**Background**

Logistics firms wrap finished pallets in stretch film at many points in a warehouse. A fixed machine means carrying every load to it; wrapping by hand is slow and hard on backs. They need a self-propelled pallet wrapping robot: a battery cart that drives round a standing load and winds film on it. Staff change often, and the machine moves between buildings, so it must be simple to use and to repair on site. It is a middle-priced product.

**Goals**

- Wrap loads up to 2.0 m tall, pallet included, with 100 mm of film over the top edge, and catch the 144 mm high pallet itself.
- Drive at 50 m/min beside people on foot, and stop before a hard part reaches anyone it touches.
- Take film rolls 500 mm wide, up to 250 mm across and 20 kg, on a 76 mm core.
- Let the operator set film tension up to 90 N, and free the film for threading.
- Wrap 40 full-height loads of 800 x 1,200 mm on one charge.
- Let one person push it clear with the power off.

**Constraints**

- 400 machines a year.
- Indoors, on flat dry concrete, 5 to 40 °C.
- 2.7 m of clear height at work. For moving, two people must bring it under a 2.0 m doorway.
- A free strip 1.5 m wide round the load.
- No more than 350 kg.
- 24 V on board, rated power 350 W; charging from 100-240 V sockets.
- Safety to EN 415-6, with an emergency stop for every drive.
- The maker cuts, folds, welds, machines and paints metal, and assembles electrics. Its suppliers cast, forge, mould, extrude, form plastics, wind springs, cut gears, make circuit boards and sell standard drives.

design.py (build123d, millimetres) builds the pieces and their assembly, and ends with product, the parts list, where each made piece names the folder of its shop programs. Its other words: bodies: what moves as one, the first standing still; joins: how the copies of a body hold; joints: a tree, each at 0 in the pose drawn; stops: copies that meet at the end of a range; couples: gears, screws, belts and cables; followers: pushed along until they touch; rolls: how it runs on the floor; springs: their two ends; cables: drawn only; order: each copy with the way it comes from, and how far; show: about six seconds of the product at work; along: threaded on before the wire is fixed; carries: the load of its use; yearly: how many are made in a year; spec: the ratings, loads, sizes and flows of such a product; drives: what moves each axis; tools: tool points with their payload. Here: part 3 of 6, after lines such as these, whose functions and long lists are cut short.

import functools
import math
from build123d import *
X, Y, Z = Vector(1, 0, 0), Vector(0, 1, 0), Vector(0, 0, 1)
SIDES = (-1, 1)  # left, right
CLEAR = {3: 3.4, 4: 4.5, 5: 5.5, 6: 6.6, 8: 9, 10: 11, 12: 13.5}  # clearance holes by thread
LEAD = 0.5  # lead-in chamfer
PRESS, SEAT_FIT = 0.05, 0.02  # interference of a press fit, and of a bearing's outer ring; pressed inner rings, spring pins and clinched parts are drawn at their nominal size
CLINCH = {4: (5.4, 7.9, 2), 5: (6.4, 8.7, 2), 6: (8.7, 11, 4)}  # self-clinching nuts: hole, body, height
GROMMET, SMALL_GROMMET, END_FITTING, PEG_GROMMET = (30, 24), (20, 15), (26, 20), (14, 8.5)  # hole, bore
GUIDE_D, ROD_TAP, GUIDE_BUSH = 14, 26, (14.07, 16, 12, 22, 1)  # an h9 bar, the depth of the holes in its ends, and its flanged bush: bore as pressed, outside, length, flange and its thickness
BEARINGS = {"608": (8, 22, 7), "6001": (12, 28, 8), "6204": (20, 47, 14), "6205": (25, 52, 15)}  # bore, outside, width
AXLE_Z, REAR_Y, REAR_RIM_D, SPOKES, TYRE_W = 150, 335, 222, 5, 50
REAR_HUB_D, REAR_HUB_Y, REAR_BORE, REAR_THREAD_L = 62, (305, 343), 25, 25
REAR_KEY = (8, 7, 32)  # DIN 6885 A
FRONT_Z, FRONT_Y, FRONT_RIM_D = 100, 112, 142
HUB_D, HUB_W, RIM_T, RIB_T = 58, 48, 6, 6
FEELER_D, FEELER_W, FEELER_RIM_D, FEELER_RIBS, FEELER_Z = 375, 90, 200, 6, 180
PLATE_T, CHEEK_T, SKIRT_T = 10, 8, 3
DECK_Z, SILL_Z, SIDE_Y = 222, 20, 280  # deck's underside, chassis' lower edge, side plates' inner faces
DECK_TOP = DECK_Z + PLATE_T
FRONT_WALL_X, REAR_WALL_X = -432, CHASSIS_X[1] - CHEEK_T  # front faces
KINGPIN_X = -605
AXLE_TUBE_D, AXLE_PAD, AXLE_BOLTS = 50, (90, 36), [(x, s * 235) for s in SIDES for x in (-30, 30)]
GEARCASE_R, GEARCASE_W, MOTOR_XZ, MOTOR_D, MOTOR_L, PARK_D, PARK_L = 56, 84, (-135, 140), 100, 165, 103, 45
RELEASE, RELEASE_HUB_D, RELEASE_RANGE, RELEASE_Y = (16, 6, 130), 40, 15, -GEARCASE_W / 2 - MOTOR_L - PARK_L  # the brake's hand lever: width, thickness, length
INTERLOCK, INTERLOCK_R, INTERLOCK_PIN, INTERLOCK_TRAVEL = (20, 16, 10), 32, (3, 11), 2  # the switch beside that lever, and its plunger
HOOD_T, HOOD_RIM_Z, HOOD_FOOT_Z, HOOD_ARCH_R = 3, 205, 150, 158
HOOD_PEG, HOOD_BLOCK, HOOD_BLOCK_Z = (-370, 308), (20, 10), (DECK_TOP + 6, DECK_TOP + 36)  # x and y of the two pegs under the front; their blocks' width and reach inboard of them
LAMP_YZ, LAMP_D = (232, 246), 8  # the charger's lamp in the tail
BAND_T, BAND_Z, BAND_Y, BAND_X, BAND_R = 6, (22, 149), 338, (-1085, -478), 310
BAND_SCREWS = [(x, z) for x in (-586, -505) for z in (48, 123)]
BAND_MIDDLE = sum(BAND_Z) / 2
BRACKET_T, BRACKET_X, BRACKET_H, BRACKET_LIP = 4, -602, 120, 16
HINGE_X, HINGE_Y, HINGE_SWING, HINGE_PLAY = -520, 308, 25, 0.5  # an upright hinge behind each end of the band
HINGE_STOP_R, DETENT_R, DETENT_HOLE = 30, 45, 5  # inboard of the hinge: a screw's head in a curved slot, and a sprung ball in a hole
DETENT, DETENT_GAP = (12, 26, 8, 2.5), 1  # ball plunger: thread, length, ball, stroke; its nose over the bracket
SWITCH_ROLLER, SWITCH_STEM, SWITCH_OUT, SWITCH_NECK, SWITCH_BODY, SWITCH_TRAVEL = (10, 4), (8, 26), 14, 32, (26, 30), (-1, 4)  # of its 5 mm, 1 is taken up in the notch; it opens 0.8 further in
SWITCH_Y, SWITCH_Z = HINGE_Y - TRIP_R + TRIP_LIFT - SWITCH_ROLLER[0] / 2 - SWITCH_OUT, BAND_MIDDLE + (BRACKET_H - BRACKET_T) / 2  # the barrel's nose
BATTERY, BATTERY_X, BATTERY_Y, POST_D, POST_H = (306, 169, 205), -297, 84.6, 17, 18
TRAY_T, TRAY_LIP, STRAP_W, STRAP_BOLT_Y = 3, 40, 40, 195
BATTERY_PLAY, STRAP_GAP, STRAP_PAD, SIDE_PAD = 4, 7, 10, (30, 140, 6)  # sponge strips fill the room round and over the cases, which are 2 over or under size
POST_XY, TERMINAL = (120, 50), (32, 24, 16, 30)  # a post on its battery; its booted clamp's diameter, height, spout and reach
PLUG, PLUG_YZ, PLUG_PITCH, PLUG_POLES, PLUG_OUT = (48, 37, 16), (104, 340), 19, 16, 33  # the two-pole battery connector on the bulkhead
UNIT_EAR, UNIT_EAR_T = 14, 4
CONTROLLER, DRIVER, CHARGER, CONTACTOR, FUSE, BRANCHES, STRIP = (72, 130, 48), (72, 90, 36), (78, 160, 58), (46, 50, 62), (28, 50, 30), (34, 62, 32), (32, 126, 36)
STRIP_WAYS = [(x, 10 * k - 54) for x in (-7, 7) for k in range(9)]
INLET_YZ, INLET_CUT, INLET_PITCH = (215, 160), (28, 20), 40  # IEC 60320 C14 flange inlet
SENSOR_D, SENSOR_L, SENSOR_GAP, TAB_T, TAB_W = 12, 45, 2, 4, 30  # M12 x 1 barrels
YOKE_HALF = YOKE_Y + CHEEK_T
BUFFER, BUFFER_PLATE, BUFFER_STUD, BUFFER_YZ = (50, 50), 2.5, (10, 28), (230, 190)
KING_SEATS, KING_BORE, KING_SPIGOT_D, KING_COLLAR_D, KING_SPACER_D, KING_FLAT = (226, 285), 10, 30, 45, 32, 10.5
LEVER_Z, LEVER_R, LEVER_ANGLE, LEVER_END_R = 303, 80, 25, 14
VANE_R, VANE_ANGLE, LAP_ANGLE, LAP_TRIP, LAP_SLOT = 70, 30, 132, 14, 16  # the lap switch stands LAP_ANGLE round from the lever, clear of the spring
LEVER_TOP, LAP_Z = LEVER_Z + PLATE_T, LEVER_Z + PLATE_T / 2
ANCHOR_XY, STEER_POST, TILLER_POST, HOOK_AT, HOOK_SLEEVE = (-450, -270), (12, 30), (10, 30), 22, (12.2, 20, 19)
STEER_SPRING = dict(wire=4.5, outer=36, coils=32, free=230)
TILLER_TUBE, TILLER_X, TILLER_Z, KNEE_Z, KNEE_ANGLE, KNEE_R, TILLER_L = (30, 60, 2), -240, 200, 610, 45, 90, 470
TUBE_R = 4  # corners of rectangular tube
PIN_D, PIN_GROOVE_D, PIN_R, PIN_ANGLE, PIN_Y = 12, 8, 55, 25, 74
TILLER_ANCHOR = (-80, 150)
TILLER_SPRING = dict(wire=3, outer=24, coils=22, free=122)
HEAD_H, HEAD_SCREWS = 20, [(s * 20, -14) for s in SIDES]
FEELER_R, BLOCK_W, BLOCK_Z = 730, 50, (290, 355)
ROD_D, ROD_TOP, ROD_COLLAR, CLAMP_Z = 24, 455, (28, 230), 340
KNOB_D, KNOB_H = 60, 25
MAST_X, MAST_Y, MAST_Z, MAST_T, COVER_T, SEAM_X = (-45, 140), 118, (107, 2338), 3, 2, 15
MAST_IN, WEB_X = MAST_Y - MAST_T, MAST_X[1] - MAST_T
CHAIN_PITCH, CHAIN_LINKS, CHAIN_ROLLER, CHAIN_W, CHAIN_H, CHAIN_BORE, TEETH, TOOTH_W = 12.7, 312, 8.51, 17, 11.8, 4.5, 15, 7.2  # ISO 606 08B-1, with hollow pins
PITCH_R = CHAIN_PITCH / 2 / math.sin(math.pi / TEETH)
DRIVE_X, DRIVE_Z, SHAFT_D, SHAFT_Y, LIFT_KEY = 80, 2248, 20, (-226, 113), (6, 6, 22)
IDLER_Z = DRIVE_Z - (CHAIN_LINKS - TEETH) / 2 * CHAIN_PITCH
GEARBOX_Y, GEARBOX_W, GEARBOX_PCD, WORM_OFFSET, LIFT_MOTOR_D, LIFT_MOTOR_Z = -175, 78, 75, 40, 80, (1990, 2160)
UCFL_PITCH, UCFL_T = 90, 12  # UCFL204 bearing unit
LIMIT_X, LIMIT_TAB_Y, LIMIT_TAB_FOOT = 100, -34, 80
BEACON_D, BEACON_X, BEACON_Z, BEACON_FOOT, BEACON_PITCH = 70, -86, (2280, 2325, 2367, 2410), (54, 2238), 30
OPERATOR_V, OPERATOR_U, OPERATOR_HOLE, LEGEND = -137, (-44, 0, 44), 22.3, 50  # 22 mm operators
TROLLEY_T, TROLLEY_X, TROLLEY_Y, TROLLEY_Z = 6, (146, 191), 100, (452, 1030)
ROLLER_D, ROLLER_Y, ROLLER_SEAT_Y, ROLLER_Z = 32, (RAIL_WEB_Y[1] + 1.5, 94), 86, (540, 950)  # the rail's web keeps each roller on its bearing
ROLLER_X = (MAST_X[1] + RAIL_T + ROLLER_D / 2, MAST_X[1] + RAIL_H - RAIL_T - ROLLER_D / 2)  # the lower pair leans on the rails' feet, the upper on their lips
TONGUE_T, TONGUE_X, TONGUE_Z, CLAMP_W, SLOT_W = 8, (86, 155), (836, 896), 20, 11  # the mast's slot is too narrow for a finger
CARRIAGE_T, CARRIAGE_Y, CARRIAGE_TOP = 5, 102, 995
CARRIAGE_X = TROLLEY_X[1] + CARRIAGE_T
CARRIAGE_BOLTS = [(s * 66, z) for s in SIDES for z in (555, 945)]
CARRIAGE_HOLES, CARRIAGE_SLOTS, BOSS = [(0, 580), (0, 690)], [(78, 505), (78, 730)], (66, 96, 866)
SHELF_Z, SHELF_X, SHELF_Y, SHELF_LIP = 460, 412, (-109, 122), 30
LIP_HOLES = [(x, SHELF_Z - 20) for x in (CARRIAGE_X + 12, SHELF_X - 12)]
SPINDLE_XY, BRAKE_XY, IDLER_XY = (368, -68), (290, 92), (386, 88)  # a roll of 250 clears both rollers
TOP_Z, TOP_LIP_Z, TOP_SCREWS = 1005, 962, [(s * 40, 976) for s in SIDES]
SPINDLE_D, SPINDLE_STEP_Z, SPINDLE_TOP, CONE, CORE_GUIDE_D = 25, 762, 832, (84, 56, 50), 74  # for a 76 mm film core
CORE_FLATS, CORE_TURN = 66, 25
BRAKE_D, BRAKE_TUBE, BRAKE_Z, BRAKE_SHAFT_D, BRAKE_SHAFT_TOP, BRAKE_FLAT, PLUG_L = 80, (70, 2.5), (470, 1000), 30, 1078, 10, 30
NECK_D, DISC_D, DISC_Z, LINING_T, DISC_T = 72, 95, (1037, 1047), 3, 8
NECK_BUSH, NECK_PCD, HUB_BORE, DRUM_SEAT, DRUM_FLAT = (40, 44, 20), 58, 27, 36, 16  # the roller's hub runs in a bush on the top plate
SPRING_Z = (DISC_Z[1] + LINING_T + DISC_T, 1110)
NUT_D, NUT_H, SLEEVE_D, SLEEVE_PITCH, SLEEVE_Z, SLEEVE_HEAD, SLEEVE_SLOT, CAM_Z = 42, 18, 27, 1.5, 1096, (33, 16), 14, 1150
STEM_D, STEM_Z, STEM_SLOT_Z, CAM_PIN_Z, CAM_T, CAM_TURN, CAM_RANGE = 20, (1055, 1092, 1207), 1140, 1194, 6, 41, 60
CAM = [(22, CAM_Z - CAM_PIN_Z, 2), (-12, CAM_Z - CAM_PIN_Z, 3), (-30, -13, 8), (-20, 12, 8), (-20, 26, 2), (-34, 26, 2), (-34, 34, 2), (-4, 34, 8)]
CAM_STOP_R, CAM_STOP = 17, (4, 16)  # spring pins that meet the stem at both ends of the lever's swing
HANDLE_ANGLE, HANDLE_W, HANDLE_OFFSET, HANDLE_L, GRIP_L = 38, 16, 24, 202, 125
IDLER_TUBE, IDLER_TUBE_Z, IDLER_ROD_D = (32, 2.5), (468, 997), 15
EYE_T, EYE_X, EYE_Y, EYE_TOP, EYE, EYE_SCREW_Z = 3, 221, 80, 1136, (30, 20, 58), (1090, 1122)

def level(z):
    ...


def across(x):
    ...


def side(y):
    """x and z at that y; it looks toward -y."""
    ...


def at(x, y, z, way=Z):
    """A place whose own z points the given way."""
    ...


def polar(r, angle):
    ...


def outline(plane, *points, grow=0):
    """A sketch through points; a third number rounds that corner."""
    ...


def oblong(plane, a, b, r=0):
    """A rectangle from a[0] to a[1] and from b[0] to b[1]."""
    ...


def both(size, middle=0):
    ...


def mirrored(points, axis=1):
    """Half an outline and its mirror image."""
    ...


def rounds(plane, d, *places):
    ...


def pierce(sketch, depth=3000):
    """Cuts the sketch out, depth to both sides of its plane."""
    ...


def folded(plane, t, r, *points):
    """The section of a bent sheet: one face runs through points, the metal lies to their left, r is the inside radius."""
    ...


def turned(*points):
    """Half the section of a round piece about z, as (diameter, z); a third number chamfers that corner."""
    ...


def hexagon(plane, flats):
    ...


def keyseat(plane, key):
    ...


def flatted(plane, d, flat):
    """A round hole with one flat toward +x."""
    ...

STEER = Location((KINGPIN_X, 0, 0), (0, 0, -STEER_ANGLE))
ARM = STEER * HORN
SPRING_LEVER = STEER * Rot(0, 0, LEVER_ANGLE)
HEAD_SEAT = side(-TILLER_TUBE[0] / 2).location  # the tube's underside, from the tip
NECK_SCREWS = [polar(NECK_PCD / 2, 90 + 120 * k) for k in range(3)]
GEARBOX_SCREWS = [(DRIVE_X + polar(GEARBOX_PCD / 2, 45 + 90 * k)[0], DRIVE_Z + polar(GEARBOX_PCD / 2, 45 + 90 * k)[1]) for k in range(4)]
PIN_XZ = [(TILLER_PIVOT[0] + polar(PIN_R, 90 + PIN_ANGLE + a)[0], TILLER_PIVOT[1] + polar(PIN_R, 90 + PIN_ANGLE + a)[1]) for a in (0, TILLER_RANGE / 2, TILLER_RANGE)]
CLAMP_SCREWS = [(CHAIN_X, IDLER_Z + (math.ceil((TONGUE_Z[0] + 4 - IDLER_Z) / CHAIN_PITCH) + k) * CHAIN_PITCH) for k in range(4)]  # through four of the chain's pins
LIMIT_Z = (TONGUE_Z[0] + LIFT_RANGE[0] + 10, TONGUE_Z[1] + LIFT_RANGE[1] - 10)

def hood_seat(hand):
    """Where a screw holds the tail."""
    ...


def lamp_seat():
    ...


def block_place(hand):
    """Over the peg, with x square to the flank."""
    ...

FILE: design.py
def make_carriage_plate():
    with BuildPart() as plate:
        edges = [[(y, SHELF_Z - SHELF_LIP, 3), (y, SHELF_Z + 5, 5), (s * CARRIAGE_Y, SHELF_Z + 35, 5), (s * CARRIAGE_Y, CARRIAGE_TOP, 3)] for s, y in zip(SIDES, SHELF_Y)]  # its foot backs the shelf's lips
        extrude(outline(across(TROLLEY_X[1]), *edges[1], *edges[0][::-1]), CARRIAGE_T)
        pierce(rounds(across(0), CLEAR[6], *CARRIAGE_BOLTS))
        pierce(rounds(across(0), 5, *TOP_SCREWS))
        pierce(rounds(across(0), 7, *CARRIAGE_HOLES))
        for y, z in CARRIAGE_SLOTS:
            pierce(oblong(across(0), both(12, y), both(20, z), 3))
    return plate.part


def make_carriage_boss():
    with BuildPart() as boss:
        extrude(oblong(across(CARRIAGE_X), both(BOSS[0]), both(BOSS[1], BOSS[2]), 6), CHEEK_T)
    return boss.part

def make_shelf():
    with BuildPart() as shelf:
        extrude(folded(across(CARRIAGE_X), CARRIAGE_T, CARRIAGE_T, (SHELF_Y[1], SHELF_Z - SHELF_LIP), (SHELF_Y[1], SHELF_Z), (SHELF_Y[0], SHELF_Z), (SHELF_Y[0], SHELF_Z - SHELF_LIP)), SHELF_X - CARRIAGE_X)
        pierce(oblong(level(0), (0, CARRIAGE_X + 30), both(40), 3))
        pierce(rounds(side(0), 4, *LIP_HOLES))
        pierce(rounds(level(0), CLEAR[12], SPINDLE_XY))
        pierce(rounds(level(0), CLEAR[6], IDLER_XY))
        pierce(flatted(Plane((*BRAKE_XY, 0)), BEARINGS["6205"][0] - 4.8, BRAKE_FLAT - 1.9))
    return shelf.part


def make_top_plate():
    with BuildPart() as plate:
        top, root, (x, y), ring = TOP_Z + CARRIAGE_T, CARRIAGE_X + 2 * CARRIAGE_T + 10, BRAKE_XY, NECK_D / 2 + 13
        extrude(folded(side(0), CARRIAGE_T, CARRIAGE_T, (root, top), (CARRIAGE_X, top), (CARRIAGE_X, TOP_LIP_Z)), CARRIAGE_Y, both=True)
        extrude(outline(level(TOP_Z), (root, -CARRIAGE_Y), (root + 14, -CARRIAGE_Y, 8), (root + 20, 10, 40), (x, y - ring, 40), (IDLER_XY[0] + 16, IDLER_XY[1] - 13, 12), (IDLER_XY[0] + 16, IDLER_XY[1] + 13, 12), (x, y + ring + 8, 45), (root + 20, CARRIAGE_Y, 20), (root, CARRIAGE_Y)), CARRIAGE_T)
        pierce(rounds(level(0), NECK_BUSH[0] + 2, BRAKE_XY))
        pierce(rounds(level(0), 5, *[(x + u, y + v) for u, v in NECK_SCREWS]))
        pierce(rounds(level(0), CLEAR[6], IDLER_XY))
        pierce(rounds(level(0), 5, (EYE_X, EYE_Y - 22)))
        pierce(rounds(across(0), CLEAR[5], *TOP_SCREWS))
    return plate.part


def make_photocell_bracket():
    with BuildPart() as bracket:
        foot = TOP_Z + CARRIAGE_T
        extrude(folded(across(EYE_X), EYE_T, EYE_T, (EYE_Y - 34, foot), (EYE_Y, foot), (EYE_Y, EYE_TOP)), EYE[0] / 2 - 1, both=True)
        pierce(rounds(level(0), CLEAR[5], (EYE_X, EYE_Y - 22)))
        pierce(rounds(side(0), CLEAR[4], *[(EYE_X, z) for z in EYE_SCREW_Z]))
    return bracket.part


def make_spindle():
    with BuildPart() as spindle:
        revolve(turned((0, SHELF_Z + 32), (12, SHELF_Z + 32), (12, SHELF_Z), (SPINDLE_D, SHELF_Z, LEAD), (SPINDLE_D, SPINDLE_STEP_Z, LEAD), (20, SPINDLE_STEP_Z), (20, SPINDLE_TOP, LEAD),
                       (12, SPINDLE_TOP), (12, SPINDLE_TOP - 30), (0, SPINDLE_TOP - 30)), Axis.Z)
    return spindle.part


def make_core_cone():
    with BuildPart() as cone:
        low, bore = SHELF_Z, SPINDLE_D + 0.3
        revolve(turned((bore, low, LEAD), (CONE[0], low, 2), (CONE[0], low + 12), (CONE[0] - 9, low + 30), (CONE[1], low + CONE[2]), (bore, low + CONE[2], LEAD)), Axis.Z)
    return cone.part


def make_core_guide():
    with BuildPart() as guide:
        low, high = SPINDLE_STEP_Z, SPINDLE_TOP - 0.5
        revolve(turned((20.3, low, LEAD), (CORE_GUIDE_D - 28, low), (CORE_GUIDE_D, low + 18), (CORE_GUIDE_D, high - 20), (CORE_GUIDE_D - 30, high), (20.3, high, LEAD)), Axis.Z)
        extrude(oblong(level(low), both(CORE_FLATS), both(CORE_FLATS)), high - low, mode=Mode.INTERSECT)
    return guide.part


BRAKE_SEATS = (BRAKE_Z[0] + PLUG_L - BEARINGS["6205"][2], BRAKE_Z[1] - PLUG_L)  # undersides of the roller's bearings
BRAKE_BORE = BRAKE_TUBE[0] - 2 * BRAKE_TUBE[1] + 1  # the tube's bored ends
PLUG_D = BRAKE_BORE + 0.06  # pressed in; relieved over the bearings, so that their seats keep their size


def make_brake_shaft():
    """Stands still; a flat at each end keeps it and the pressure disc from turning. Its upper shoulder carries the roller."""
    with BuildPart() as shaft:
        seat, foot, low = BEARINGS["6205"][0], SHELF_Z - CARRIAGE_T + 0.5, BRAKE_SEATS[0] + BEARINGS["6205"][2] + 1
        revolve(turned((0, foot + 35), (12, foot + 35), (12, foot), (seat - 5, foot, LEAD), (seat - 5, SHELF_Z), (seat, SHELF_Z, LEAD), (seat, low), (BRAKE_SHAFT_D, low, LEAD), (BRAKE_SHAFT_D, BRAKE_SEATS[1], LEAD),
                       (seat, BRAKE_SEATS[1]), (seat, BRAKE_SHAFT_TOP, 1), (12, BRAKE_SHAFT_TOP), (12, BRAKE_SHAFT_TOP - 32), (0, BRAKE_SHAFT_TOP - 32)), Axis.Z)
        extrude(oblong(level(DISC_Z[1]), (BRAKE_FLAT, seat), both(seat)), BRAKE_SHAFT_TOP, mode=Mode.SUBTRACT)
        extrude(oblong(level(SHELF_Z), (BRAKE_FLAT - 2, seat), both(seat)), -CARRIAGE_T, mode=Mode.SUBTRACT)
    return shaft.part


def make_tube(d, wall, ends):
    with BuildPart() as tube:
        revolve(turned((d - 2 * wall, ends[0]), (d, ends[0]), (d, ends[1]), (d - 2 * wall, ends[1])), Axis.Z)
    return tube.part


def make_bored_tube(size, ends, seat, depth):
    with BuildPart() as tube:
        (d, wall), (low, high) = size, ends
        revolve(turned((seat, low, 0.3), (d, low), (d, high), (seat, high, 0.3), (seat, high - depth), (d - 2 * wall, high - depth), (d - 2 * wall, low + depth), (seat, low + depth)), Axis.Z)
    return tube.part


def make_roller_tube():
    return make_bored_tube(BRAKE_TUBE, BRAKE_Z, BRAKE_BORE, PLUG_L + 1)


def make_roller_sleeve():
    return make_tube(BRAKE_D, (BRAKE_D - BRAKE_TUBE[0]) / 2 - 0.05, BRAKE_Z)


def make_roller_plug():
    with BuildPart() as plug:
        seat, low, high = BEARINGS["6205"][1] - SEAT_FIT, BRAKE_Z[0], BRAKE_Z[0] + PLUG_L
        revolve(turned((seat - 12, low - 3), (BRAKE_TUBE[0], low - 3, LEAD), (BRAKE_TUBE[0], low), (PLUG_D, low), (PLUG_D, BRAKE_SEATS[0] - 1), (PLUG_D - 0.4, BRAKE_SEATS[0]), (PLUG_D - 0.4, high, 1), (seat, high, LEAD), (seat, BRAKE_SEATS[0]), (seat - 12, BRAKE_SEATS[0])), Axis.Z)
    return plug.part


def make_roller_hub():
    """Its journal passes the top plate, so that the roller is pressed together on the bench."""
    with BuildPart() as hub:
        seat, low, neck, top = BEARINGS["6205"][1] - SEAT_FIT, BRAKE_SEATS[1], BRAKE_Z[1] + 3, DISC_Z[1] - 1
        high, journal = low + BEARINGS["6205"][2], NECK_BUSH[0] - 0.05
        revolve(turned((seat, low, LEAD), (PLUG_D - 0.4, low, 1), (PLUG_D - 0.4, high), (PLUG_D, high + 1), (PLUG_D, BRAKE_Z[1]), (BRAKE_TUBE[0], BRAKE_Z[1]), (BRAKE_TUBE[0], neck, LEAD), (journal, neck),
                       (journal, DISC_Z[0], LEAD), (DRUM_SEAT, DISC_Z[0]), (DRUM_SEAT, top, LEAD), (HUB_BORE, top), (HUB_BORE, high + 2), (seat - 8, high + 2), (seat - 8, high), (seat, high)), Axis.Z)
        extrude(oblong(level(DISC_Z[0]), (DRUM_FLAT, DRUM_SEAT), both(DRUM_SEAT)), top - DISC_Z[0], mode=Mode.SUBTRACT)
    return hub.part


def make_neck_housing():
    with BuildPart() as housing:
        low = TOP_Z + CARRIAGE_T
        revolve(turned((NECK_BUSH[1], low, LEAD), (NECK_D, low, LEAD), (NECK_D, low + NECK_BUSH[2], 1), (NECK_BUSH[1], low + NECK_BUSH[2], LEAD)), Axis.Z)
        pierce(rounds(level(0), CLEAR[5], *NECK_SCREWS))
    return housing.part


def make_brake_drum():
    """Sits on the hub's flat; the brake's spring holds it down."""
    with BuildPart() as drum:
        extrude(rounds(level(DISC_Z[0]), DISC_D, (0, 0)), DISC_Z[1] - DISC_Z[0])
        pierce(flatted(level(0), DRUM_SEAT + 0.2, DRUM_FLAT + 0.1))
    return drum.part


def make_pressure_disc():
    """Floats on the shaft's flat as the lining wears; it counts as part of the carriage."""
    with BuildPart() as disc:
        extrude(rounds(level(SPRING_Z[0]), DISC_D, (0, 0)), -DISC_T)
        pierce(flatted(level(0), BEARINGS["6205"][0] + 0.3, BRAKE_FLAT + 0.15))
    return disc.part


def make_spring_sleeve():
    """Slides on the stem and carries the tension nut on its M27 x 1.5 thread. The cam lies in its slot, so that it can't turn with the nut, even when the spring is slack. Its head stops the nut where the spring's force ends."""
    with BuildPart() as sleeve:
        bore, neck, top = STEM_D + 0.2, CAM_Z - SLEEVE_HEAD[1], CAM_Z + SLEEVE_SLOT
        revolve(turned((bore, SLEEVE_Z, LEAD), (SLEEVE_D, SLEEVE_Z, 1), (SLEEVE_D, neck - 3), (SLEEVE_D - 2.4, neck - 3), (SLEEVE_D - 2.4, neck), (SLEEVE_HEAD[0], neck), (SLEEVE_HEAD[0], top, LEAD), (bore, top, LEAD)), Axis.Z)
        pierce(oblong(across(0), both(CAM_T + 1), (CAM_Z, top + 2), 0.5))
    return sleeve.part


def make_tension_nut():
    """Knurled; it sets the spring's force and with it the film's tension."""
    with BuildPart() as nut:
        low, high = SPRING_Z[1], SPRING_Z[1] + NUT_H
        revolve(turned((SLEEVE_D, low), (NUT_D, low, 1), (NUT_D, high, 1), (SLEEVE_D, high)), Axis.Z)
    return nut.part


def make_brake_stem():
    """Screws into the shaft and is locked with the lever pointing clear of the mast."""
    with BuildPart() as stem:
        revolve(turned((0, STEM_Z[0]), (12, STEM_Z[0], 1.2), (12, STEM_Z[1]), (STEM_D, STEM_Z[1], 1), (STEM_D, STEM_Z[2], 1), (0, STEM_Z[2])), Axis.Z)
        pierce(oblong(across(0), both(CAM_T + 0.4), (STEM_SLOT_Z, STEM_Z[2] + STEM_D), CAM_T / 2 + 0.19))
        pierce(rounds(side(0), 8, (0, CAM_PIN_Z)))
    return stem.part


CAM_TOUCH = math.degrees(math.acos((math.sqrt(STEM_D**2 - (CAM_T + 0.4) ** 2) + CAM_STOP[0]) / 2 / CAM_STOP_R))
CAM_STOPS = [polar(CAM_STOP_R, -CAM_TOUCH), polar(CAM_STOP_R, 180 + CAM_TOUCH - CAM_RANGE)]
HANDLE = Rot(0, HANDLE_ANGLE, 0) * Pos(0, 0, HANDLE_OFFSET)  # +x runs down the lever's handle


def make_brake_lever():
    """Its cam has two flats: on the far one the brake is on, on the near one it is free."""
    with BuildPart() as lever:
        edge = [(HANDLE * Pos(x, 0, s * HANDLE_W / 2)).position for x, s in ((HANDLE_L, 1), (HANDLE_L, -1), (36, -1))]
        extrude(outline(side(0), *CAM, (edge[0].X, edge[0].Z, 3), (edge[1].X, edge[1].Z, 3), (edge[2].X, edge[2].Z, 10), (CAM[0][0], -16, 8)), CAM_T / 2, both=True)
        pierce(rounds(side(0), 8.2, (0, 0)))
        pierce(rounds(side(0), CAM_STOP[0], *CAM_STOPS))
    return lever.part


def make_idler_tube():
    return make_bored_tube(IDLER_TUBE, IDLER_TUBE_Z, BEARINGS["6001"][1] - SEAT_FIT, BEARINGS["6001"][2])


def make_idler_rod():
    with BuildPart() as rod:
        seat, _, width = BEARINGS["6001"]
        low, high = IDLER_TUBE_Z[0] + width, IDLER_TUBE_Z[1] - width
        revolve(turned((0, SHELF_Z + 18), (6, SHELF_Z + 18), (6, SHELF_Z), (seat, SHELF_Z, LEAD), (seat, low), (IDLER_ROD_D, low), (IDLER_ROD_D, high), (seat, high), (seat, TOP_Z, LEAD), (6, TOP_Z), (6, TOP_Z - 18), (0, TOP_Z - 18)), Axis.Z)
    return rod.part


# ---------------------------------------------------------------- standard parts
BUTTON_HEADS = {3: (5.7, 1.65, 2), 4: (7.6, 2.2, 2.5), 5: (9.5, 2.75, 3), 6: (10.5, 3.3, 4), 8: (14, 4.4, 5), 10: (17.5, 5.5, 6)}  # ISO 7380: head, height, key
CAP_HEADS = {4: (7, 3), 6: (10, 5), 8: (13, 6), 10: (16, 8)}  # ISO 4762: head, key
FLATS = {3: 5.5, 4: 7, 6: 10, 8: 13, 10: 16, 12: 18, 16: 24, 20: 30}
SHOULDER_SCREWS = {8: (6, 11, 13, 5.5, 4), 10: (8, 13, 16, 7, 5), 12: (10, 16, 18, 8, 6), 16: (12, 18, 24, 10, 8)}  # ISO 7379: thread, its length, head, height, key


def make_button_screw(d, length):
    head, height, key = BUTTON_HEADS[d]
    with BuildPart() as screw:
        with BuildSketch(Plane.XZ):
            with BuildLine():
                Polyline((0.32 * d + key / 4, height), (0, height), (0, -length), (d / 2, -length), (d / 2, 0), (head / 2, 0), (head / 2, 0.15 * height))
                RadiusArc((head / 2, 0.15 * height), (0.32 * d + key / 4, height), -0.6 * head)
            make_face()
        revolve(axis=Axis.Z)
        extrude(hexagon(level(height), key), -0.7 * height, mode=Mode.SUBTRACT)
    return screw.part


def make_cap_screw(d, length):
    head, key = CAP_HEADS[d]
    with BuildPart() as screw:
        revolve(turned((0, -length), (d, -length, 0.5), (d, 0), (head, 0), (head, d, 0.5), (0, d)), Axis.Z)
        extrude(hexagon(level(d), key), -0.6 * d, mode=Mode.SUBTRACT)
    return screw.part


def make_hex_bolt(d, length):
    with BuildPart() as bolt:
        extrude(hexagon(level(0), FLATS[d]), {8: 5.3, 10: 6.4, 12: 7.5}[d])
        extrude(rounds(level(0), d, (0, 0)), -length)
    return bolt.part


def make_set_screw(d, length):
    with BuildPart() as screw:
        revolve(turned((0, -length), (d, -length, 0.6), (d, 0), (0, 0)), Axis.Z)
        extrude(hexagon(level(0), d / 2), -d / 2, mode=Mode.SUBTRACT)
    return screw.part


def make_shoulder_screw(d, length):
    thread, reach, head, height, key = SHOULDER_SCREWS[d]
    with BuildPart() as screw:
        revolve(turned((0, -reach), (thread, -reach, 0.6), (thread, 0), (d - 0.04, 0), (d - 0.04, length), (head, length), (head, length + height, 0.6), (0, length + height)), Axis.Z)
        extrude(hexagon(level(length + height), key), -0.6 * height, mode=Mode.SUBTRACT)
    return screw.part


def make_nut(d, height, insert=0):
    with BuildPart() as nut:
        extrude(hexagon(level(0), FLATS[d]), height)
        if insert:
            extrude(rounds(level(height), FLATS[d] - 1, (0, 0)), insert)
        pierce(rounds(level(0), d, (0, 0)))
    return nut.part


def make_ring(bore, d, height):
    return make_tube(d, (d - bore) / 2, (0, height))


def make_guide_bush():
    """Its flange lies on z = 0."""
    bore, d, length, flange, t = GUIDE_BUSH
    with BuildPart() as bush:
        revolve(turned((bore, t - length), (d, t - length, 0.3), (d, 0), (flange, 0), (flange, t), (bore, t, 0.3)), Axis.Z)
    return bush.part


def make_detent_body():
    """Its nose is z = 0, and the ball stands out toward +z."""
    d, length, ball, stroke = DETENT
    with BuildPart() as body:
        mouth, room = ball - 0.2, ball + 0.1  # the rolled lip keeps the ball
        revolve(turned((mouth, 0), (d, 0, 1), (d, -length, 1), (0, -length), (0, -0.6 * length), (room, -0.6 * length), (room, -0.5), (mouth, -0.5)), Axis.Z)
        extrude(hexagon(level(-length), d / 2), 0.4 * d, mode=Mode.SUBTRACT)
    return body.part


def make_detent_ball():
    with BuildPart() as ball:
        Sphere(DETENT[2] / 2)
    return ball.part


def make_buffer_plate():
    """Lies on z = 0, with its stud toward -z."""
    d, length = BUFFER_STUD
    with BuildPart() as plate:
        revolve(turned((0, -length), (d, -length, 1), (d, 0), (BUFFER[0], 0), (BUFFER[0], BUFFER_PLATE), (0, BUFFER_PLATE)), Axis.Z)
    return plate.part


def make_buffer_rubber():
    with BuildPart() as rubber:
        revolve(turned((0, BUFFER_PLATE), (BUFFER[0], BUFFER_PLATE), (*BUFFER, 2), (0, BUFFER[1])), Axis.Z)
    return rubber.part


def make_hood_peg():
    """Its collar lies between block and grommet."""
    with BuildPart() as peg:
        neck, collar, low = PEG_GROMMET[1], DECK_TOP + 2, DECK_Z - 2.5
        revolve(turned((0, low), (neck, low), (neck, collar), (6, collar), (6, HOOD_BLOCK_Z[0] + 12, LEAD), (0, HOOD_BLOCK_Z[0] + 12)), Axis.Z)
        extrude(hexagon(level(collar), 13), HOOD_BLOCK_Z[0] - collar)
        with Locations((0, 0, low - 2.7)):
            Sphere(5)
    return peg.part


def make_clinch_nut(d):
    hole, body, height = CLINCH[d]
    with BuildPart() as nut:
        revolve(turned((d, -0.9), (hole, -0.9), (hole, 0), (body, 0), (body, height), (d, height)), Axis.Z)
    return nut.part


def make_grommet(size, panel):
    """Its flange lies on the panel's face, z = 0; its tapered lip snaps out behind."""
    hole, bore = size
    with BuildPart() as grommet:
        revolve(turned((bore, 2, 0.4), (hole + 6, 2, 0.8), (hole + 6, 0), (hole, 0), (hole, -panel), (hole + 2, -panel), (hole - 2, -panel - 2.5), (bore, -panel - 2.5)), Axis.Z)
    return grommet.part


def make_gland():
    """M16 x 1.5."""
    with BuildPart() as gland:
        revolve(turned((0, -8), (16, -8, 0.6), (16, 0), (15.2, 0), (15.2, 5.5), (21.2, 5.5), (21.2, 25, 3), (0, 25)), Axis.Z)
        extrude(hexagon(level(0), 19), 3.5)
        pierce(rounds(level(0), 8, (0, 0)))
    return gland.part


def make_gland_nut():
    with BuildPart() as nut:
        extrude(hexagon(level(0), 22), 5)
        pierce(rounds(level(0), 16, (0, 0)))
    return nut.part


def make_earth_lug():
    """For an M5 screw; the wire leaves along +x."""
    with BuildPart() as lug:
        extrude(rounds(level(0), 9.5, (0, 0)), 0.8)
        extrude(oblong(level(0), (0, 9), both(3.4)), 0.8)
        extrude(rounds(across(7.3), 4.9, (0, 2.5)), 10.5)
        pierce(rounds(level(0), 5.3, (0, 0)))
    return lug.part


def make_stud(d, length):
    with BuildPart() as stud:
        revolve(turned((0, 0), (d, 0), (d, length, 0.4), (0, length)), Axis.Z)
    return stud.part


def make_clip(groove, d, thickness):
    with BuildPart() as clip:
        revolve(turned((groove, 0), (d, 0), (d, thickness), (groove, thickness)), Axis.Z)
        pierce(outline(level(0), (0, 0), *mirrored([(0.3 * groove, 0.4 * groove), (d / 2, 0.45 * groove)])))
    return clip.part


def make_bearing_ring(size, outer):
    bore, d, width = BEARINGS[size]
    race = bore + 0.32 * (d - bore)
    with BuildPart() as ring:
        seat, free = (d, race + 0.1) if outer else (bore, race)
        revolve(turned((seat, 0, 0.3), (free, 0), (free, width), (seat, width, 0.3)), Axis.Z)
    return ring.part


def make_key(key):
    with BuildPart() as part:
        extrude(keyseat(across(0), key), key[1])
    return part.part


def make_star_knob(stud):
    """M10 stud."""
    with BuildPart() as knob:
        revolve(turned((0, -stud), (10, -stud, 0.8), (10, 0), (ROD_D + 6, 0), (ROD_D + 6, 10), (KNOB_D, 12), (KNOB_D, KNOB_H, 3), (0, KNOB_H)), Axis.Z)
        pierce(rounds(level(0), 18, *[polar(KNOB_D / 2 + 4, k * 360 / 7) for k in range(7)]))
    return knob.part


# ---------------------------------------------------------------- bought units
def make_cast_centre(rim, hub, ends):
    """Its web is folded: broad spokes and deep pockets take turns, on both faces."""
    with BuildPart() as centre:
        half, inside, pitch = TYRE_W / 2 - 1, rim - 2 * RIM_T, 360 / SPOKES
        revolve(turned((0, ends[0]), (hub, ends[0], 2), (hub, 6 - half), (inside, 3 - half), (inside, -half), (rim, -half), (rim, half), (inside, half), (inside, half - 3), (hub, ends[1] - 3), (hub, ends[1], 2), (0, ends[1])), Axis.Z)
        for floor, start, depth in ((6 - half + RIB_T, 0, TYRE_W), (ends[1] - 3 - RIB_T, pitch / 2, -TYRE_W)):
            with BuildSketch(level(floor)) as pockets:
                Circle(inside / 2)
                Circle(hub / 2, mode=Mode.SUBTRACT)
                with PolarLocations(0, SPOKES, start):
                    Polygon((RIB_T, 0), polar(rim, -pitch / 4), polar(rim, pitch / 4), align=None, mode=Mode.INTERSECT)
                fillet(pockets.vertices(), 3)
            extrude(amount=depth, mode=Mode.SUBTRACT)
    return centre.part


def make_ribbed_centre(rim, hub, ends):
    with BuildPart() as centre:
        half = TYRE_W / 2 - 1
        revolve(turned((0, ends[0]), (hub, ends[0], 2), (hub, -3), (rim - 2 * RIM_T - 4, -3), (rim - 2 * RIM_T, -half), (rim, -half), (rim, half), (rim - 2 * RIM_T, half), (rim - 2 * RIM_T - 4, 3), (hub, 3), (hub, ends[1], 2), (0, ends[1])), Axis.Z)
        for k in range(FEELER_RIBS):
            web = outline(Plane.XZ.rotated((0, 0, k * 360 / FEELER_RIBS)), (hub / 2 - 2, 6 - half), (rim / 2 - 2, 3 - half), (rim / 2 - 2, half - 3), (hub / 2 - 2, ends[1] - 3))
            extrude(web, RIB_T / 2, both=True)
    return centre.part


def make_rear_centre():
    with BuildPart() as centre:
        add(make_cast_centre(REAR_RIM_D, REAR_HUB_D, [y - REAR_Y for y in REAR_HUB_Y]))
        pierce(rounds(level(0), REAR_BORE + 0.02, (0, 0)))
        pierce(oblong(level(0), (0, REAR_BORE / 2 + 3.3), both(REAR_KEY[0])))
    return centre.part


def make_free_centre(rim, kind):
    """With two seats for 6204 bearings."""
    seat, width = BEARINGS["6204"][1] - SEAT_FIT, BEARINGS["6204"][2]
    with BuildPart() as centre:
        add(kind(rim, HUB_D, both(HUB_W)))
        revolve(turned(*mirrored([(0, HUB_W), (seat, HUB_W), (seat, HUB_W / 2 - width), (seat - 6, HUB_W / 2 - width)])), Axis.Z, mode=Mode.SUBTRACT)
    return centre.part


def make_tyre(rim, d, width, shoulder, heel):
    with BuildPart() as tyre:
        revolve(outline(Plane.XZ, *mirrored([(rim / 2, width / 2, heel), (d / 2, width / 2, shoulder)])), Axis.Z)
    return tyre.part


def make_transaxle():
    """Gear case with differential, axle tubes and mounting pads."""
    with BuildPart() as case:
        with BuildSketch(side(0)):
            SlotCenterPoint(((MOTOR_XZ[0]) / 2, (MOTOR_XZ[1] + AXLE_Z) / 2), MOTOR_XZ, 2 * GEARCASE_R)
        extrude(amount=GEARCASE_W / 2, both=True)
        fillet(case.edges().filter_by(Axis.Y, reverse=True), 5)
        extrude(rounds(side(0), AXLE_TUBE_D, (0, AXLE_Z)), REAR_HUB_Y[0] - 6, both=True)
        extrude(rounds(side(0), AXLE_TUBE_D + 26, (0, AXLE_Z)), GEARCASE_W / 2 + 35, both=True)
        for y in {y for x, y in AXLE_BOLTS}:
            extrude(outline(side(y), *mirrored([(AXLE_TUBE_D / 2 - 4, AXLE_Z), (AXLE_PAD[0] / 2, DECK_Z - 30), (AXLE_PAD[0] / 2, DECK_Z)], 0)), AXLE_PAD[1] / 2, both=True)
        pierce(rounds(level(DECK_Z), 10, *AXLE_BOLTS), 22)
        pierce(rounds(side(0), 30.1, (0, AXLE_Z)))
    return case.part


def make_can(d, length):
    """A motor's or a brake's housing."""
    with BuildPart() as can:
        revolve(turned((0, 0), (d + 4, 0), (d + 4, 10), (d, 10), (d, length - 16), (d + 2, length - 16), (d + 2, length, 3), (0, length)), Axis.Z)
    return can.part


def make_brake_release():
    """Turned over, it lifts the brake, and the machine can be pushed."""
    with BuildPart() as lever:
        extrude(rounds(level(0), RELEASE_HUB_D, (0, 0)), RELEASE[1])
        extrude(oblong(level(0), both(RELEASE[0]), (0, RELEASE[2]), 5), RELEASE[1])
    return lever.part


INTERLOCK_X = RELEASE[0] / 2 + 3


def make_release_switch():
    """On the brake's end face. It is closed only while the lever, at home, holds its plunger in."""
    with BuildPart() as switch:
        extrude(oblong(level(0), (INTERLOCK_X, INTERLOCK_X + INTERLOCK[0]), both(INTERLOCK[1], INTERLOCK_R), 2), INTERLOCK[2])
        extrude(rounds(across(INTERLOCK_X), INTERLOCK_PIN[0] + 0.1, (INTERLOCK_R, RELEASE[1] / 2)), INTERLOCK_PIN[1], mode=Mode.SUBTRACT)
    return switch.part


REAR_KEY_AT = Pos(REAR_BORE / 2 - 4, 0, sum(REAR_HUB_Y) / 2 - REAR_Y)


def make_half_shaft():
    with BuildPart() as shaft:
        (shoulder, end), inner = [y - REAR_Y for y in REAR_HUB_Y], 10 - REAR_Y
        revolve(turned((0, inner), (30, inner), (30, shoulder), (REAR_BORE, shoulder), (REAR_BORE, end - 1, 1), (16, end - 1), (16, end + REAR_THREAD_L, 1), (0, end + REAR_THREAD_L)), Axis.Z)
        extrude(keyseat(Plane(REAR_KEY_AT.position, x_dir=Y, z_dir=X), REAR_KEY), REAR_BORE, mode=Mode.SUBTRACT)
    return shaft.part


def make_battery():
    with BuildPart() as battery:
        extrude(oblong(level(0), both(BATTERY[0]), both(BATTERY[1]), 6), BATTERY[2])
        chamfer(battery.edges().filter_by(Axis.Z, reverse=True), 3)
        extrude(rounds(level(BATTERY[2]), POST_D, *mirrored([POST_XY], 0)), POST_H)
        extrude(rounds(level(BATTERY[2]), 22, *[(s * x, -20) for s in SIDES for x in (40, 80, 120)]), 4)  # vent plugs
    return battery.part


def make_strap_pad():
    with BuildPart() as pad:
        extrude(oblong(level(0), both(STRAP_W), both(2 * BATTERY_Y + BATTERY[1] - 8)), -STRAP_PAD)
    return pad.part


def make_side_pad():
    with BuildPart() as pad:
        extrude(oblong(level(0), both(SIDE_PAD[0]), both(SIDE_PAD[1])), SIDE_PAD[2])
    return pad.part


def make_battery_terminal():
    """A post's clamp in its boot; the lead leaves along +x."""
    d, height, spout, reach = TERMINAL
    with BuildPart() as boot:
        revolve(turned((0, 0), (d, 0), (d, height, 4), (0, height)), Axis.Z)
        extrude(rounds(across(0), spout, (0, POST_H / 2)), reach)
        pierce(rounds(level(0), POST_D - PRESS, (0, 0)), POST_H)
    return boot.part


def make_battery_socket():
    """The plug goes in along -x."""
    with BuildPart() as socket:
        extrude(oblong(level(0), both(PLUG[0]), both(PLUG[1]), 2), PLUG[2])
        pierce(rounds(level(0), CLEAR[3], *[(0, y) for y in both(PLUG_PITCH)]))
    return socket.part


def make_battery_plug():
    """What stands out of the socket."""
    with BuildPart() as plug:
        extrude(oblong(level(0), (PLUG[0] / 2, PLUG[0] / 2 + PLUG_OUT), both(PLUG[1]), 2), PLUG[2])
    return plug.part


def make_unit(size, fins=0, ends=SIDES):
    """A box with two ears and a terminal block at each end."""
    with BuildPart() as unit:
        extrude(oblong(level(0), both(size[0]), both(size[1]), 3), size[2] - 8)
        extrude(oblong(level(0), both(UNIT_EAR + 6), both(size[1] + 2 * UNIT_EAR), 4), UNIT_EAR_T)
        for s in ends:
            extrude(oblong(level(0), both(size[0] - 8), both(16, s * (size[1] / 2 - 12))), size[2])
        for k in range(fins):
            extrude(oblong(level(0), both(2, (k - (fins - 1) / 2) * 8), both(size[1] - 50)), size[2])
        pierce(rounds(level(0), CLEAR[5], *[(0, y) for y in both(size[1] + UNIT_EAR)]))
    return unit.part


def make_terminal_strip():
    """Two rows of screw terminals; the trunk plugs into the socket at their end."""
    with BuildPart() as strip:
        add(make_unit(STRIP, ends=[1]))
        for x, y in STRIP_WAYS:
            extrude(oblong(level(0), both(10, x), both(8, y)), STRIP[2])
    return strip.part


def make_charge_lamp():
    """The panel's face is z = 0."""
    with BuildPart() as lamp:
        revolve(turned((0, -18), (LAMP_D, -18), (LAMP_D, 0), (10, 0), (10, 1.5, LEAD), (5, 1.5), (5, 2.5, 0.8), (0, 2.5)), Axis.Z)
    return lamp.part


def make_lamp_nut():
    with BuildPart() as nut:
        extrude(hexagon(level(0), 10), 2)
        pierce(rounds(level(0), LAMP_D, (0, 0)))
    return nut.part


def make_mains_inlet():
    with BuildPart() as inlet:
        extrude(oblong(level(0), both(INLET_PITCH + 10), both(23), 8), 3)
        extrude(oblong(level(0), both(INLET_CUT[0] - 0.6), both(INLET_CUT[1] - 0.6), 2), -22)
        extrude(outline(level(3), *mirrored([(12.2, -8), (12.2, 3), (7, 8)], 0)), -17, mode=Mode.SUBTRACT)
        for x, y in ((-7, -2), (7, -2), (0, 2)):
            extrude(oblong(level(-14), both(2, x), both(4, y)), 14)
        pierce(rounds(level(0), CLEAR[3], *[(x, 0) for x in both(INLET_PITCH)]))
    return inlet.part


def make_sensor():
    """Its face is z = 0 and looks toward -z."""
    with BuildPart() as sensor:
        revolve(turned((0, 0), (SENSOR_D, 0, 0.6), (SENSOR_D, SENSOR_L - 6), (9, SENSOR_L - 6), (9, SENSOR_L), (0, SENSOR_L)), Axis.Z)
    return sensor.part


def make_bumper_switch():
    """The barrel's nose is z = 0 and looks toward -z."""
    with BuildPart() as switch:
        bore, (d, length) = SWITCH_STEM[0] + 0.1, SWITCH_BODY
        revolve(turned((bore, 0), (SENSOR_D, 0, 0.6), (SENSOR_D, SWITCH_NECK), (d, SWITCH_NECK), (d, SWITCH_NECK + length, 2), (0, SWITCH_NECK + length), (0, SWITCH_STEM[1]), (bore, SWITCH_STEM[1])), Axis.Z)
    return switch.part


def make_bumper_plunger():
    """Its roller lies about the origin and is drawn in one with the stem."""
    with BuildPart() as plunger:
        extrude(rounds(level(0), SWITCH_STEM[0], (0, 0)), SWITCH_STEM[1])
        extrude(rounds(side(0), SWITCH_ROLLER[0], (0, 0)), SWITCH_ROLLER[1] / 2, both=True)
    return plunger.part


def make_tiller_head():
    """Its plug grips the tube by ribs, which are left out."""
    with BuildPart() as head:
        depth, width, wall = TILLER_TUBE
        extrude(oblong(level(0), both(width), both(depth), TUBE_R + 2), HEAD_H - 4)
        chamfer(head.edges().group_by(Axis.Z)[-1], 5)
        extrude(oblong(level(0), both(width - 2 * wall + PRESS), both(depth - 2 * wall + PRESS), TUBE_R - wall), -25)
        extrude(rounds(level(0), 15, (-12, 0), (12, 0)), HEAD_H)  # forward and reverse
        pierce(rounds(Plane(HEAD_SEAT), 4, *HEAD_SCREWS), 12)
    return head.part

def make_sprocket(bore, hub, ends, key=0):
    """A tooth gap points along +x."""
    with BuildPart() as sprocket:
        tip, root = 2 * PITCH_R + 5, 2 * PITCH_R - CHAIN_PITCH / 2
        revolve(turned((bore, ends[0]), (hub, ends[0]), (hub, -TOOTH_W / 2 + 0.4), (root, -TOOTH_W / 2), (tip, -2), (tip, 2), (root, TOOTH_W / 2), (hub, TOOTH_W / 2 - 0.4), (hub, ends[1], 1), (bore, ends[1])), Axis.Z)
        with BuildSketch(level(0)):
            with PolarLocations(PITCH_R, TEETH):
                Circle(CHAIN_ROLLER / 2 + 0.2)
                Polygon((-1.6, -4.1), (4, -6.6), (4, 6.6), (-1.6, 4.1), align=None)
        extrude(amount=TOOTH_W, both=True, mode=Mode.SUBTRACT)
        if key:
            pierce(oblong(level(0), (0, bore / 2 + 2.8), both(key)))
            extrude(rounds(side(0), 6, (0, 14)), -hub, mode=Mode.SUBTRACT)
    return sprocket.part


def make_lift_chain():
    """Round a sprocket at the origin and one further along x. All its pins are hollow, but only those at the tongue are drawn so."""
    run, pins = (CHAIN_LINKS - TEETH) / 2, []
    for k in range(CHAIN_LINKS):
        back, s = divmod(k, CHAIN_LINKS / 2)
        p = Vector(s * CHAIN_PITCH, PITCH_R) if s < run else Vector(run * CHAIN_PITCH, 0) + Vector(*polar(PITCH_R, 90 - (s - run) * 360 / TEETH))
        pins.append(Vector(run * CHAIN_PITCH, 0) - p if back else p)
    with BuildPart() as link:
        extrude(oblong(level(0), both(CHAIN_PITCH + CHAIN_H), both(CHAIN_H), CHAIN_H / 2 - 0.2), TOOTH_W / 2 + 2, both=True)
        pierce(oblong(level(0), both(3 * CHAIN_PITCH), both(2 * CHAIN_H)), TOOTH_W / 2 + 0.3)
        extrude(rounds(level(0), CHAIN_ROLLER, *[(x, 0) for x in both(CHAIN_PITCH)]), TOOTH_W / 2 + 1, both=True)
    with BuildPart() as plates:
        extrude(oblong(level(0), both(CHAIN_PITCH + CHAIN_H - 1), both(CHAIN_H - 1), CHAIN_H / 2 - 0.7), CHAIN_W / 2, both=True)
        pierce(oblong(level(0), both(3 * CHAIN_PITCH), both(2 * CHAIN_H)), TOOTH_W / 2 + 2)
    places = [Location((p + q) / 2, (0, 0, math.degrees(math.atan2(q.Y - p.Y, q.X - p.X)))) for p, q in zip(pins, pins[1:] + pins[:1])]
    solids = [solid.moved(place) for k, place in enumerate(places) for solid in (link, plates)[k % 2].solids()]
    bores = extrude(rounds(level(0), CHAIN_BORE, *[(DRIVE_Z - z, -PITCH_R) for x, z in CLAMP_SCREWS]), CHAIN_W, both=True)
    return Part(Compound([(solid - bores).solid() if solid.bounding_box().overlaps(bores.bounding_box()) else solid for solid in solids]).wrapped)


def make_gearbox():
    """Worm gear with a first spur stage, on its output flange."""
    with BuildPart() as box:
        worm, face = DRIVE_X - WORM_OFFSET, -MAST_Y - MAST_T
        extrude(oblong(side(GEARBOX_Y), (worm - 30, DRIVE_X + 44), both(100, DRIVE_Z), 12), GEARBOX_W / 2, both=True)
        extrude(rounds(side(face), GEARBOX_PCD + 16, (DRIVE_X, DRIVE_Z)), 20)
        extrude(rounds(level(LIFT_MOTOR_Z[1]), LIFT_MOTOR_D + 6, (worm, GEARBOX_Y)), DRIVE_Z - 48 - LIFT_MOTOR_Z[1])
        pierce(rounds(side(0), 35.1, (DRIVE_X, DRIVE_Z)))
        pierce(rounds(side(face), 6, *GEARBOX_SCREWS), 14)
    return box.part


GRUBS = [(GEARBOX_Y - GEARBOX_W / 2 - 6, 8), (MAST_IN - 29, 5)]  # in the gearbox's sleeve and the bearing's inner ring: place along the shaft, length


def make_gearbox_sleeve():
    with BuildPart() as sleeve:
        add(make_tube(35, (35 - SHAFT_D) / 2, (SHAFT_Y[0], GEARBOX_Y + GEARBOX_W / 2)))
        pierce(oblong(level(0), (0, SHAFT_D / 2 + 2.8), both(LIFT_KEY[0])))
        extrude(rounds(side(0), 6, (0, GRUBS[0][0])), -SHAFT_D, mode=Mode.SUBTRACT)
    return sleeve.part


def make_bearing_unit_ring():
    with BuildPart() as ring:
        add(make_tube(28.2, (28.2 - SHAFT_D) / 2, (MAST_IN - 33.3, MAST_IN - 2.3)))
        extrude(rounds(side(0), 6, (0, GRUBS[1][0])), -SHAFT_D, mode=Mode.SUBTRACT)
    return ring.part


def make_bearing_unit():
    with BuildPart() as unit:
        extrude(outline(level(0), (-72, 0, 11), (0, -33, 28), (72, 0, 11), (0, 33, 28)), UCFL_T)
        extrude(rounds(level(0), 23, *[(x, 0) for x in both(UCFL_PITCH)]), UCFL_T)
        extrude(rounds(level(0), 58, (0, 0)), 25.5)
        pierce(rounds(level(0), 12, *[(x, 0) for x in both(UCFL_PITCH)]))
        pierce(rounds(level(0), 28.3, (0, 0)))
    return unit.part


def make_beacon_foot():
    with BuildPart() as foot:
        extrude(outline(side(0), (MAST_X[0], BEACON_FOOT[1]), (MAST_X[0], BEACON_Z[0]), (BEACON_X - 25, BEACON_Z[0]), (BEACON_X - 25, BEACON_Z[0] - 14, 6), (BEACON_X + 15, BEACON_FOOT[1], 10)), BEACON_FOOT[0] / 2, both=True)
        extrude(rounds(level(BEACON_Z[0]), BEACON_D, (BEACON_X, 0)), BEACON_Z[1] - BEACON_Z[0])
        pierce(rounds(across(MAST_X[0]), 4, *[(y, BEACON_FOOT[1] + 20) for y in both(BEACON_PITCH)]), 12)
    return foot.part


def make_beacon_part(k):
    with BuildPart() as part:
        revolve(turned((0, BEACON_Z[k]), (BEACON_D, BEACON_Z[k], 1), (BEACON_D, BEACON_Z[k + 1], 2), (0, BEACON_Z[k + 1])), Axis.Z)
    return part.part


def make_photocell():
    with BuildPart() as cell:
        extrude(oblong(side(EYE_Y), both(EYE[0], EYE_X), (EYE_TOP - EYE[2], EYE_TOP), 3), -EYE[1])
        extrude(rounds(side(EYE_Y + EYE[1]), 16, (EYE_X, EYE_TOP - 16)), -2)
        pierce(rounds(side(EYE_Y), 4, *[(EYE_X, z) for z in EYE_SCREW_Z]), 9)
    return cell.part


def make_lever_grip():
    with BuildPart() as grip:
        extrude(oblong(side(0), (HANDLE_L - GRIP_L, HANDLE_L + 4), both(HANDLE_W + 5), 6), CAM_T / 2 + 2.5, both=True)
        fillet(grip.edges().filter_by(Axis.Y, reverse=True), 2)
        pierce(oblong(side(0), (0, HANDLE_L), both(HANDLE_W)), CAM_T / 2)
    return grip.part


def make_operator_body():
    """A 22 mm operator's collar and threaded barrel; the panel's face is z = 0."""
    with BuildPart() as body:
        revolve(turned((0, -16), (22, -16), (22, 0), (29.5, 0), (29.5, 11, 1.5), (22.2, 11), (22.2, 2), (0, 2)), Axis.Z)
    return body.part


def make_operator_contacts():
    with BuildPart() as contacts:
        extrude(oblong(level(-16), both(30), both(38), 2), -31)
    return contacts.part


def make_stop_head():
    with BuildPart() as head:
        revolve(outline(Plane.XZ, (0, 7), (11, 7), (11, 20), (20, 20, 1), (20, 39, 7), (0, 39)), Axis.Z)
    return head.part


def make_power_button():
    with BuildPart() as button:
        revolve(turned((0, 6), (22, 6), (22, 12, 1), (0, 12)), Axis.Z)
    return button.part


def make_key_barrel():
    with BuildPart() as barrel:
        revolve(turned((0, 2), (22, 2), (22, 18, 2), (0, 18)), Axis.Z)
        extrude(outline(across(0), *mirrored([(4, 17), (4, 22), (11, 25, 3), (11, 41, 6)], 0)), 1.5, both=True)
    return barrel.part


def make_legend_plate():
    with BuildPart() as plate:
        extrude(oblong(level(0), both(LEGEND), both(LEGEND), 1), 0.8)
        pierce(rounds(level(0), OPERATOR_HOLE, (0, 0)))
    return plate.part


# ---------------------------------------------------------------- places
def spot(frame, x=0, y=0, z=0):
    return (frame * Pos(x, y, z)).position


def hooked(spring, a, b, necks):
    """Where a tension spring starts and ends: its loops lie round two posts of these diameters."""
    way = (b - a).normalized()
    return a - way * (necks[0] + spring["wire"]) / 2, b + way * (necks[1] + spring["wire"]) / 2


def spring_place(ends, post):
    return Plane(ends[0], x_dir=post.cross(ends[1] - ends[0]), z_dir=ends[1] - ends[0]).location


HERE = Location()
REAR_WHEELS = [at(0, s * REAR_Y, AXLE_Z, Y * s) for s in SIDES]
FRONT_WHEELS = [STEER * at(0, s * FRONT_Y, FRONT_Z, Y * s) for s in SIDES]
FEELER = ARM * Pos(FEELER_R, 0, 0)
FREE_WHEELS = [*FRONT_WHEELS, FEELER * at(0, 0, FEELER_Z, -Z)]
WHEEL_BEARINGS = [wheel * Pos(0, 0, z) for wheel in FREE_WHEELS for z in (-HUB_W / 2, HUB_W / 2 - BEARINGS["6204"][2])]
KING_BEARINGS = [Pos(KINGPIN_X, 0, z) for z in KING_SEATS]
HINGES = [Pos(HINGE_X, s * HINGE_Y, BAND_MIDDLE) for s in SIDES]
FLIPS = [Rot(turn, 0, 0) for turn in (180, 0)]  # a right-hand piece, turned over, serves on the left
BRACKET_IN = BRACKET_H / 2 - BRACKET_T
LUG_FACES = (GUIDE_BUSH[4] + HINGE_PLAY - BRACKET_IN, BRACKET_IN - GUIDE_BUSH[4])  # the lugs' outer faces; the bracket hangs on the upper bush
HINGE_LUGS = [place * Pos(0, 0, z - s * PLATE_T / 2) * flip for place, flip in zip(HINGES, FLIPS) for s, z in zip(SIDES, LUG_FACES)]
HINGE_BUSHES = [place * at(0, 0, z, Z * s) for place in HINGES for s, z in zip(SIDES, LUG_FACES)]
DETENTS = [place * at(0, -s * DETENT_R, DETENT_GAP - BRACKET_IN, -Z) for place, s in zip(HINGES, SIDES)]
DETENT_BALL_Z = DETENT_GAP - math.sqrt(DETENT[2] ** 2 - DETENT_HOLE**2) / 2  # seated in the bracket's hole
DETENT_OUT = DETENT_BALL_Z + DETENT[2] / 2
BUFFER_SEAT = at(FRONT_WALL_X, *BUFFER_YZ, -X)
HOOD_SEATS = [hood_seat(s).location * Pos(0, 0, HOOD_T + 0.1) for s in SIDES]
BAND_SEATS = [at(x, s * BAND_Y, z, Y * s) for s in SIDES for x, z in BAND_SCREWS]
HOOD_BLOCKS = [block_place(s).location for s in SIDES]
LAMP = lamp_seat().location * Pos(0, 0, HOOD_T + 0.05)
BRAKE_RELEASE = at(MOTOR_XZ[0], RELEASE_Y, MOTOR_XZ[1], -Y)
RELEASE_PLUNGER = BRAKE_RELEASE * at(RELEASE[0] / 2, INTERLOCK_R, RELEASE[1] / 2, X)
BATTERY_TOP = DECK_TOP + TRAY_T + BATTERY[2]
TERMINALS = [Location((BATTERY_X + end * POST_XY[0], s * (BATTERY_Y + POST_XY[1]), BATTERY_TOP), (0, 0, -90 * s if end < 0 else 0)) for end in SIDES for s in SIDES]
SIDE_PADS = [*[Location((BATTERY_X + end * (BATTERY[0] / 2 + BATTERY_PLAY), s * BATTERY_Y, DECK_TOP + TRAY_LIP - SIDE_PAD[0] / 2), (0, -90 * end, 0)) for end in SIDES for s in SIDES],
             *[at(BATTERY_X, s * (BATTERY_Y + BATTERY[1] / 2 + BATTERY_PLAY), BATTERY_TOP - BATTERY[2] / 2, Y * -s) for s in SIDES]]
BATTERY_SOCKET = at(MAST_X[0] - CHEEK_T, *PLUG_YZ, -X)
BUMPER_SWITCHES = [at(HINGE_X, s * SWITCH_Y, SWITCH_Z, Y * -s) for s in SIDES]
LAP = SPRING_LEVER * Rot(0, 0, LAP_ANGLE) * Pos(VANE_R + SENSOR_GAP, 0, 0)
STEER_POSTS = [Pos(*ANCHOR_XY, LEVER_TOP), SPRING_LEVER * Pos(LEVER_R, 0, LEVER_TOP)]
LIMITS = [at(LIMIT_X, -CHAIN_W / 2 - TONGUE_T - SENSOR_GAP, z, -Y) for z in LIMIT_Z]
STEER_HOOKS = hooked(STEER_SPRING, Vector(*ANCHOR_XY, LEVER_TOP + HOOK_AT), spot(SPRING_LEVER, LEVER_R, 0, LEVER_TOP + HOOK_AT), (STEER_POST[0], STEER_POST[0]))
TILLER_HOOKS = [hooked(TILLER_SPRING, *[spot(STEER, x, s * (YOKE_HALF + HOOK_AT), z) for x, z in (TILLER_ANCHOR, PIN_XZ[0])], (TILLER_POST[0], PIN_GROOVE_D)) for s in SIDES]
DRIVE = Plane((DRIVE_X, 0, DRIVE_Z), x_dir=-X, z_dir=Y).location
CHAIN = DRIVE * Rot(0, 0, -90)
LOWER_SPROCKET = CHAIN * Pos(DRIVE_Z - IDLER_Z, 0, 0) * Rot(0, 0, 90 - 180 / TEETH)
UCFL = Plane((DRIVE_X, MAST_IN, DRIVE_Z), x_dir=Z, z_dir=-Y).location
ROLLERS = [at(x, 0, z, Y * s) for s in SIDES for x, z in zip(ROLLER_X, ROLLER_Z)]
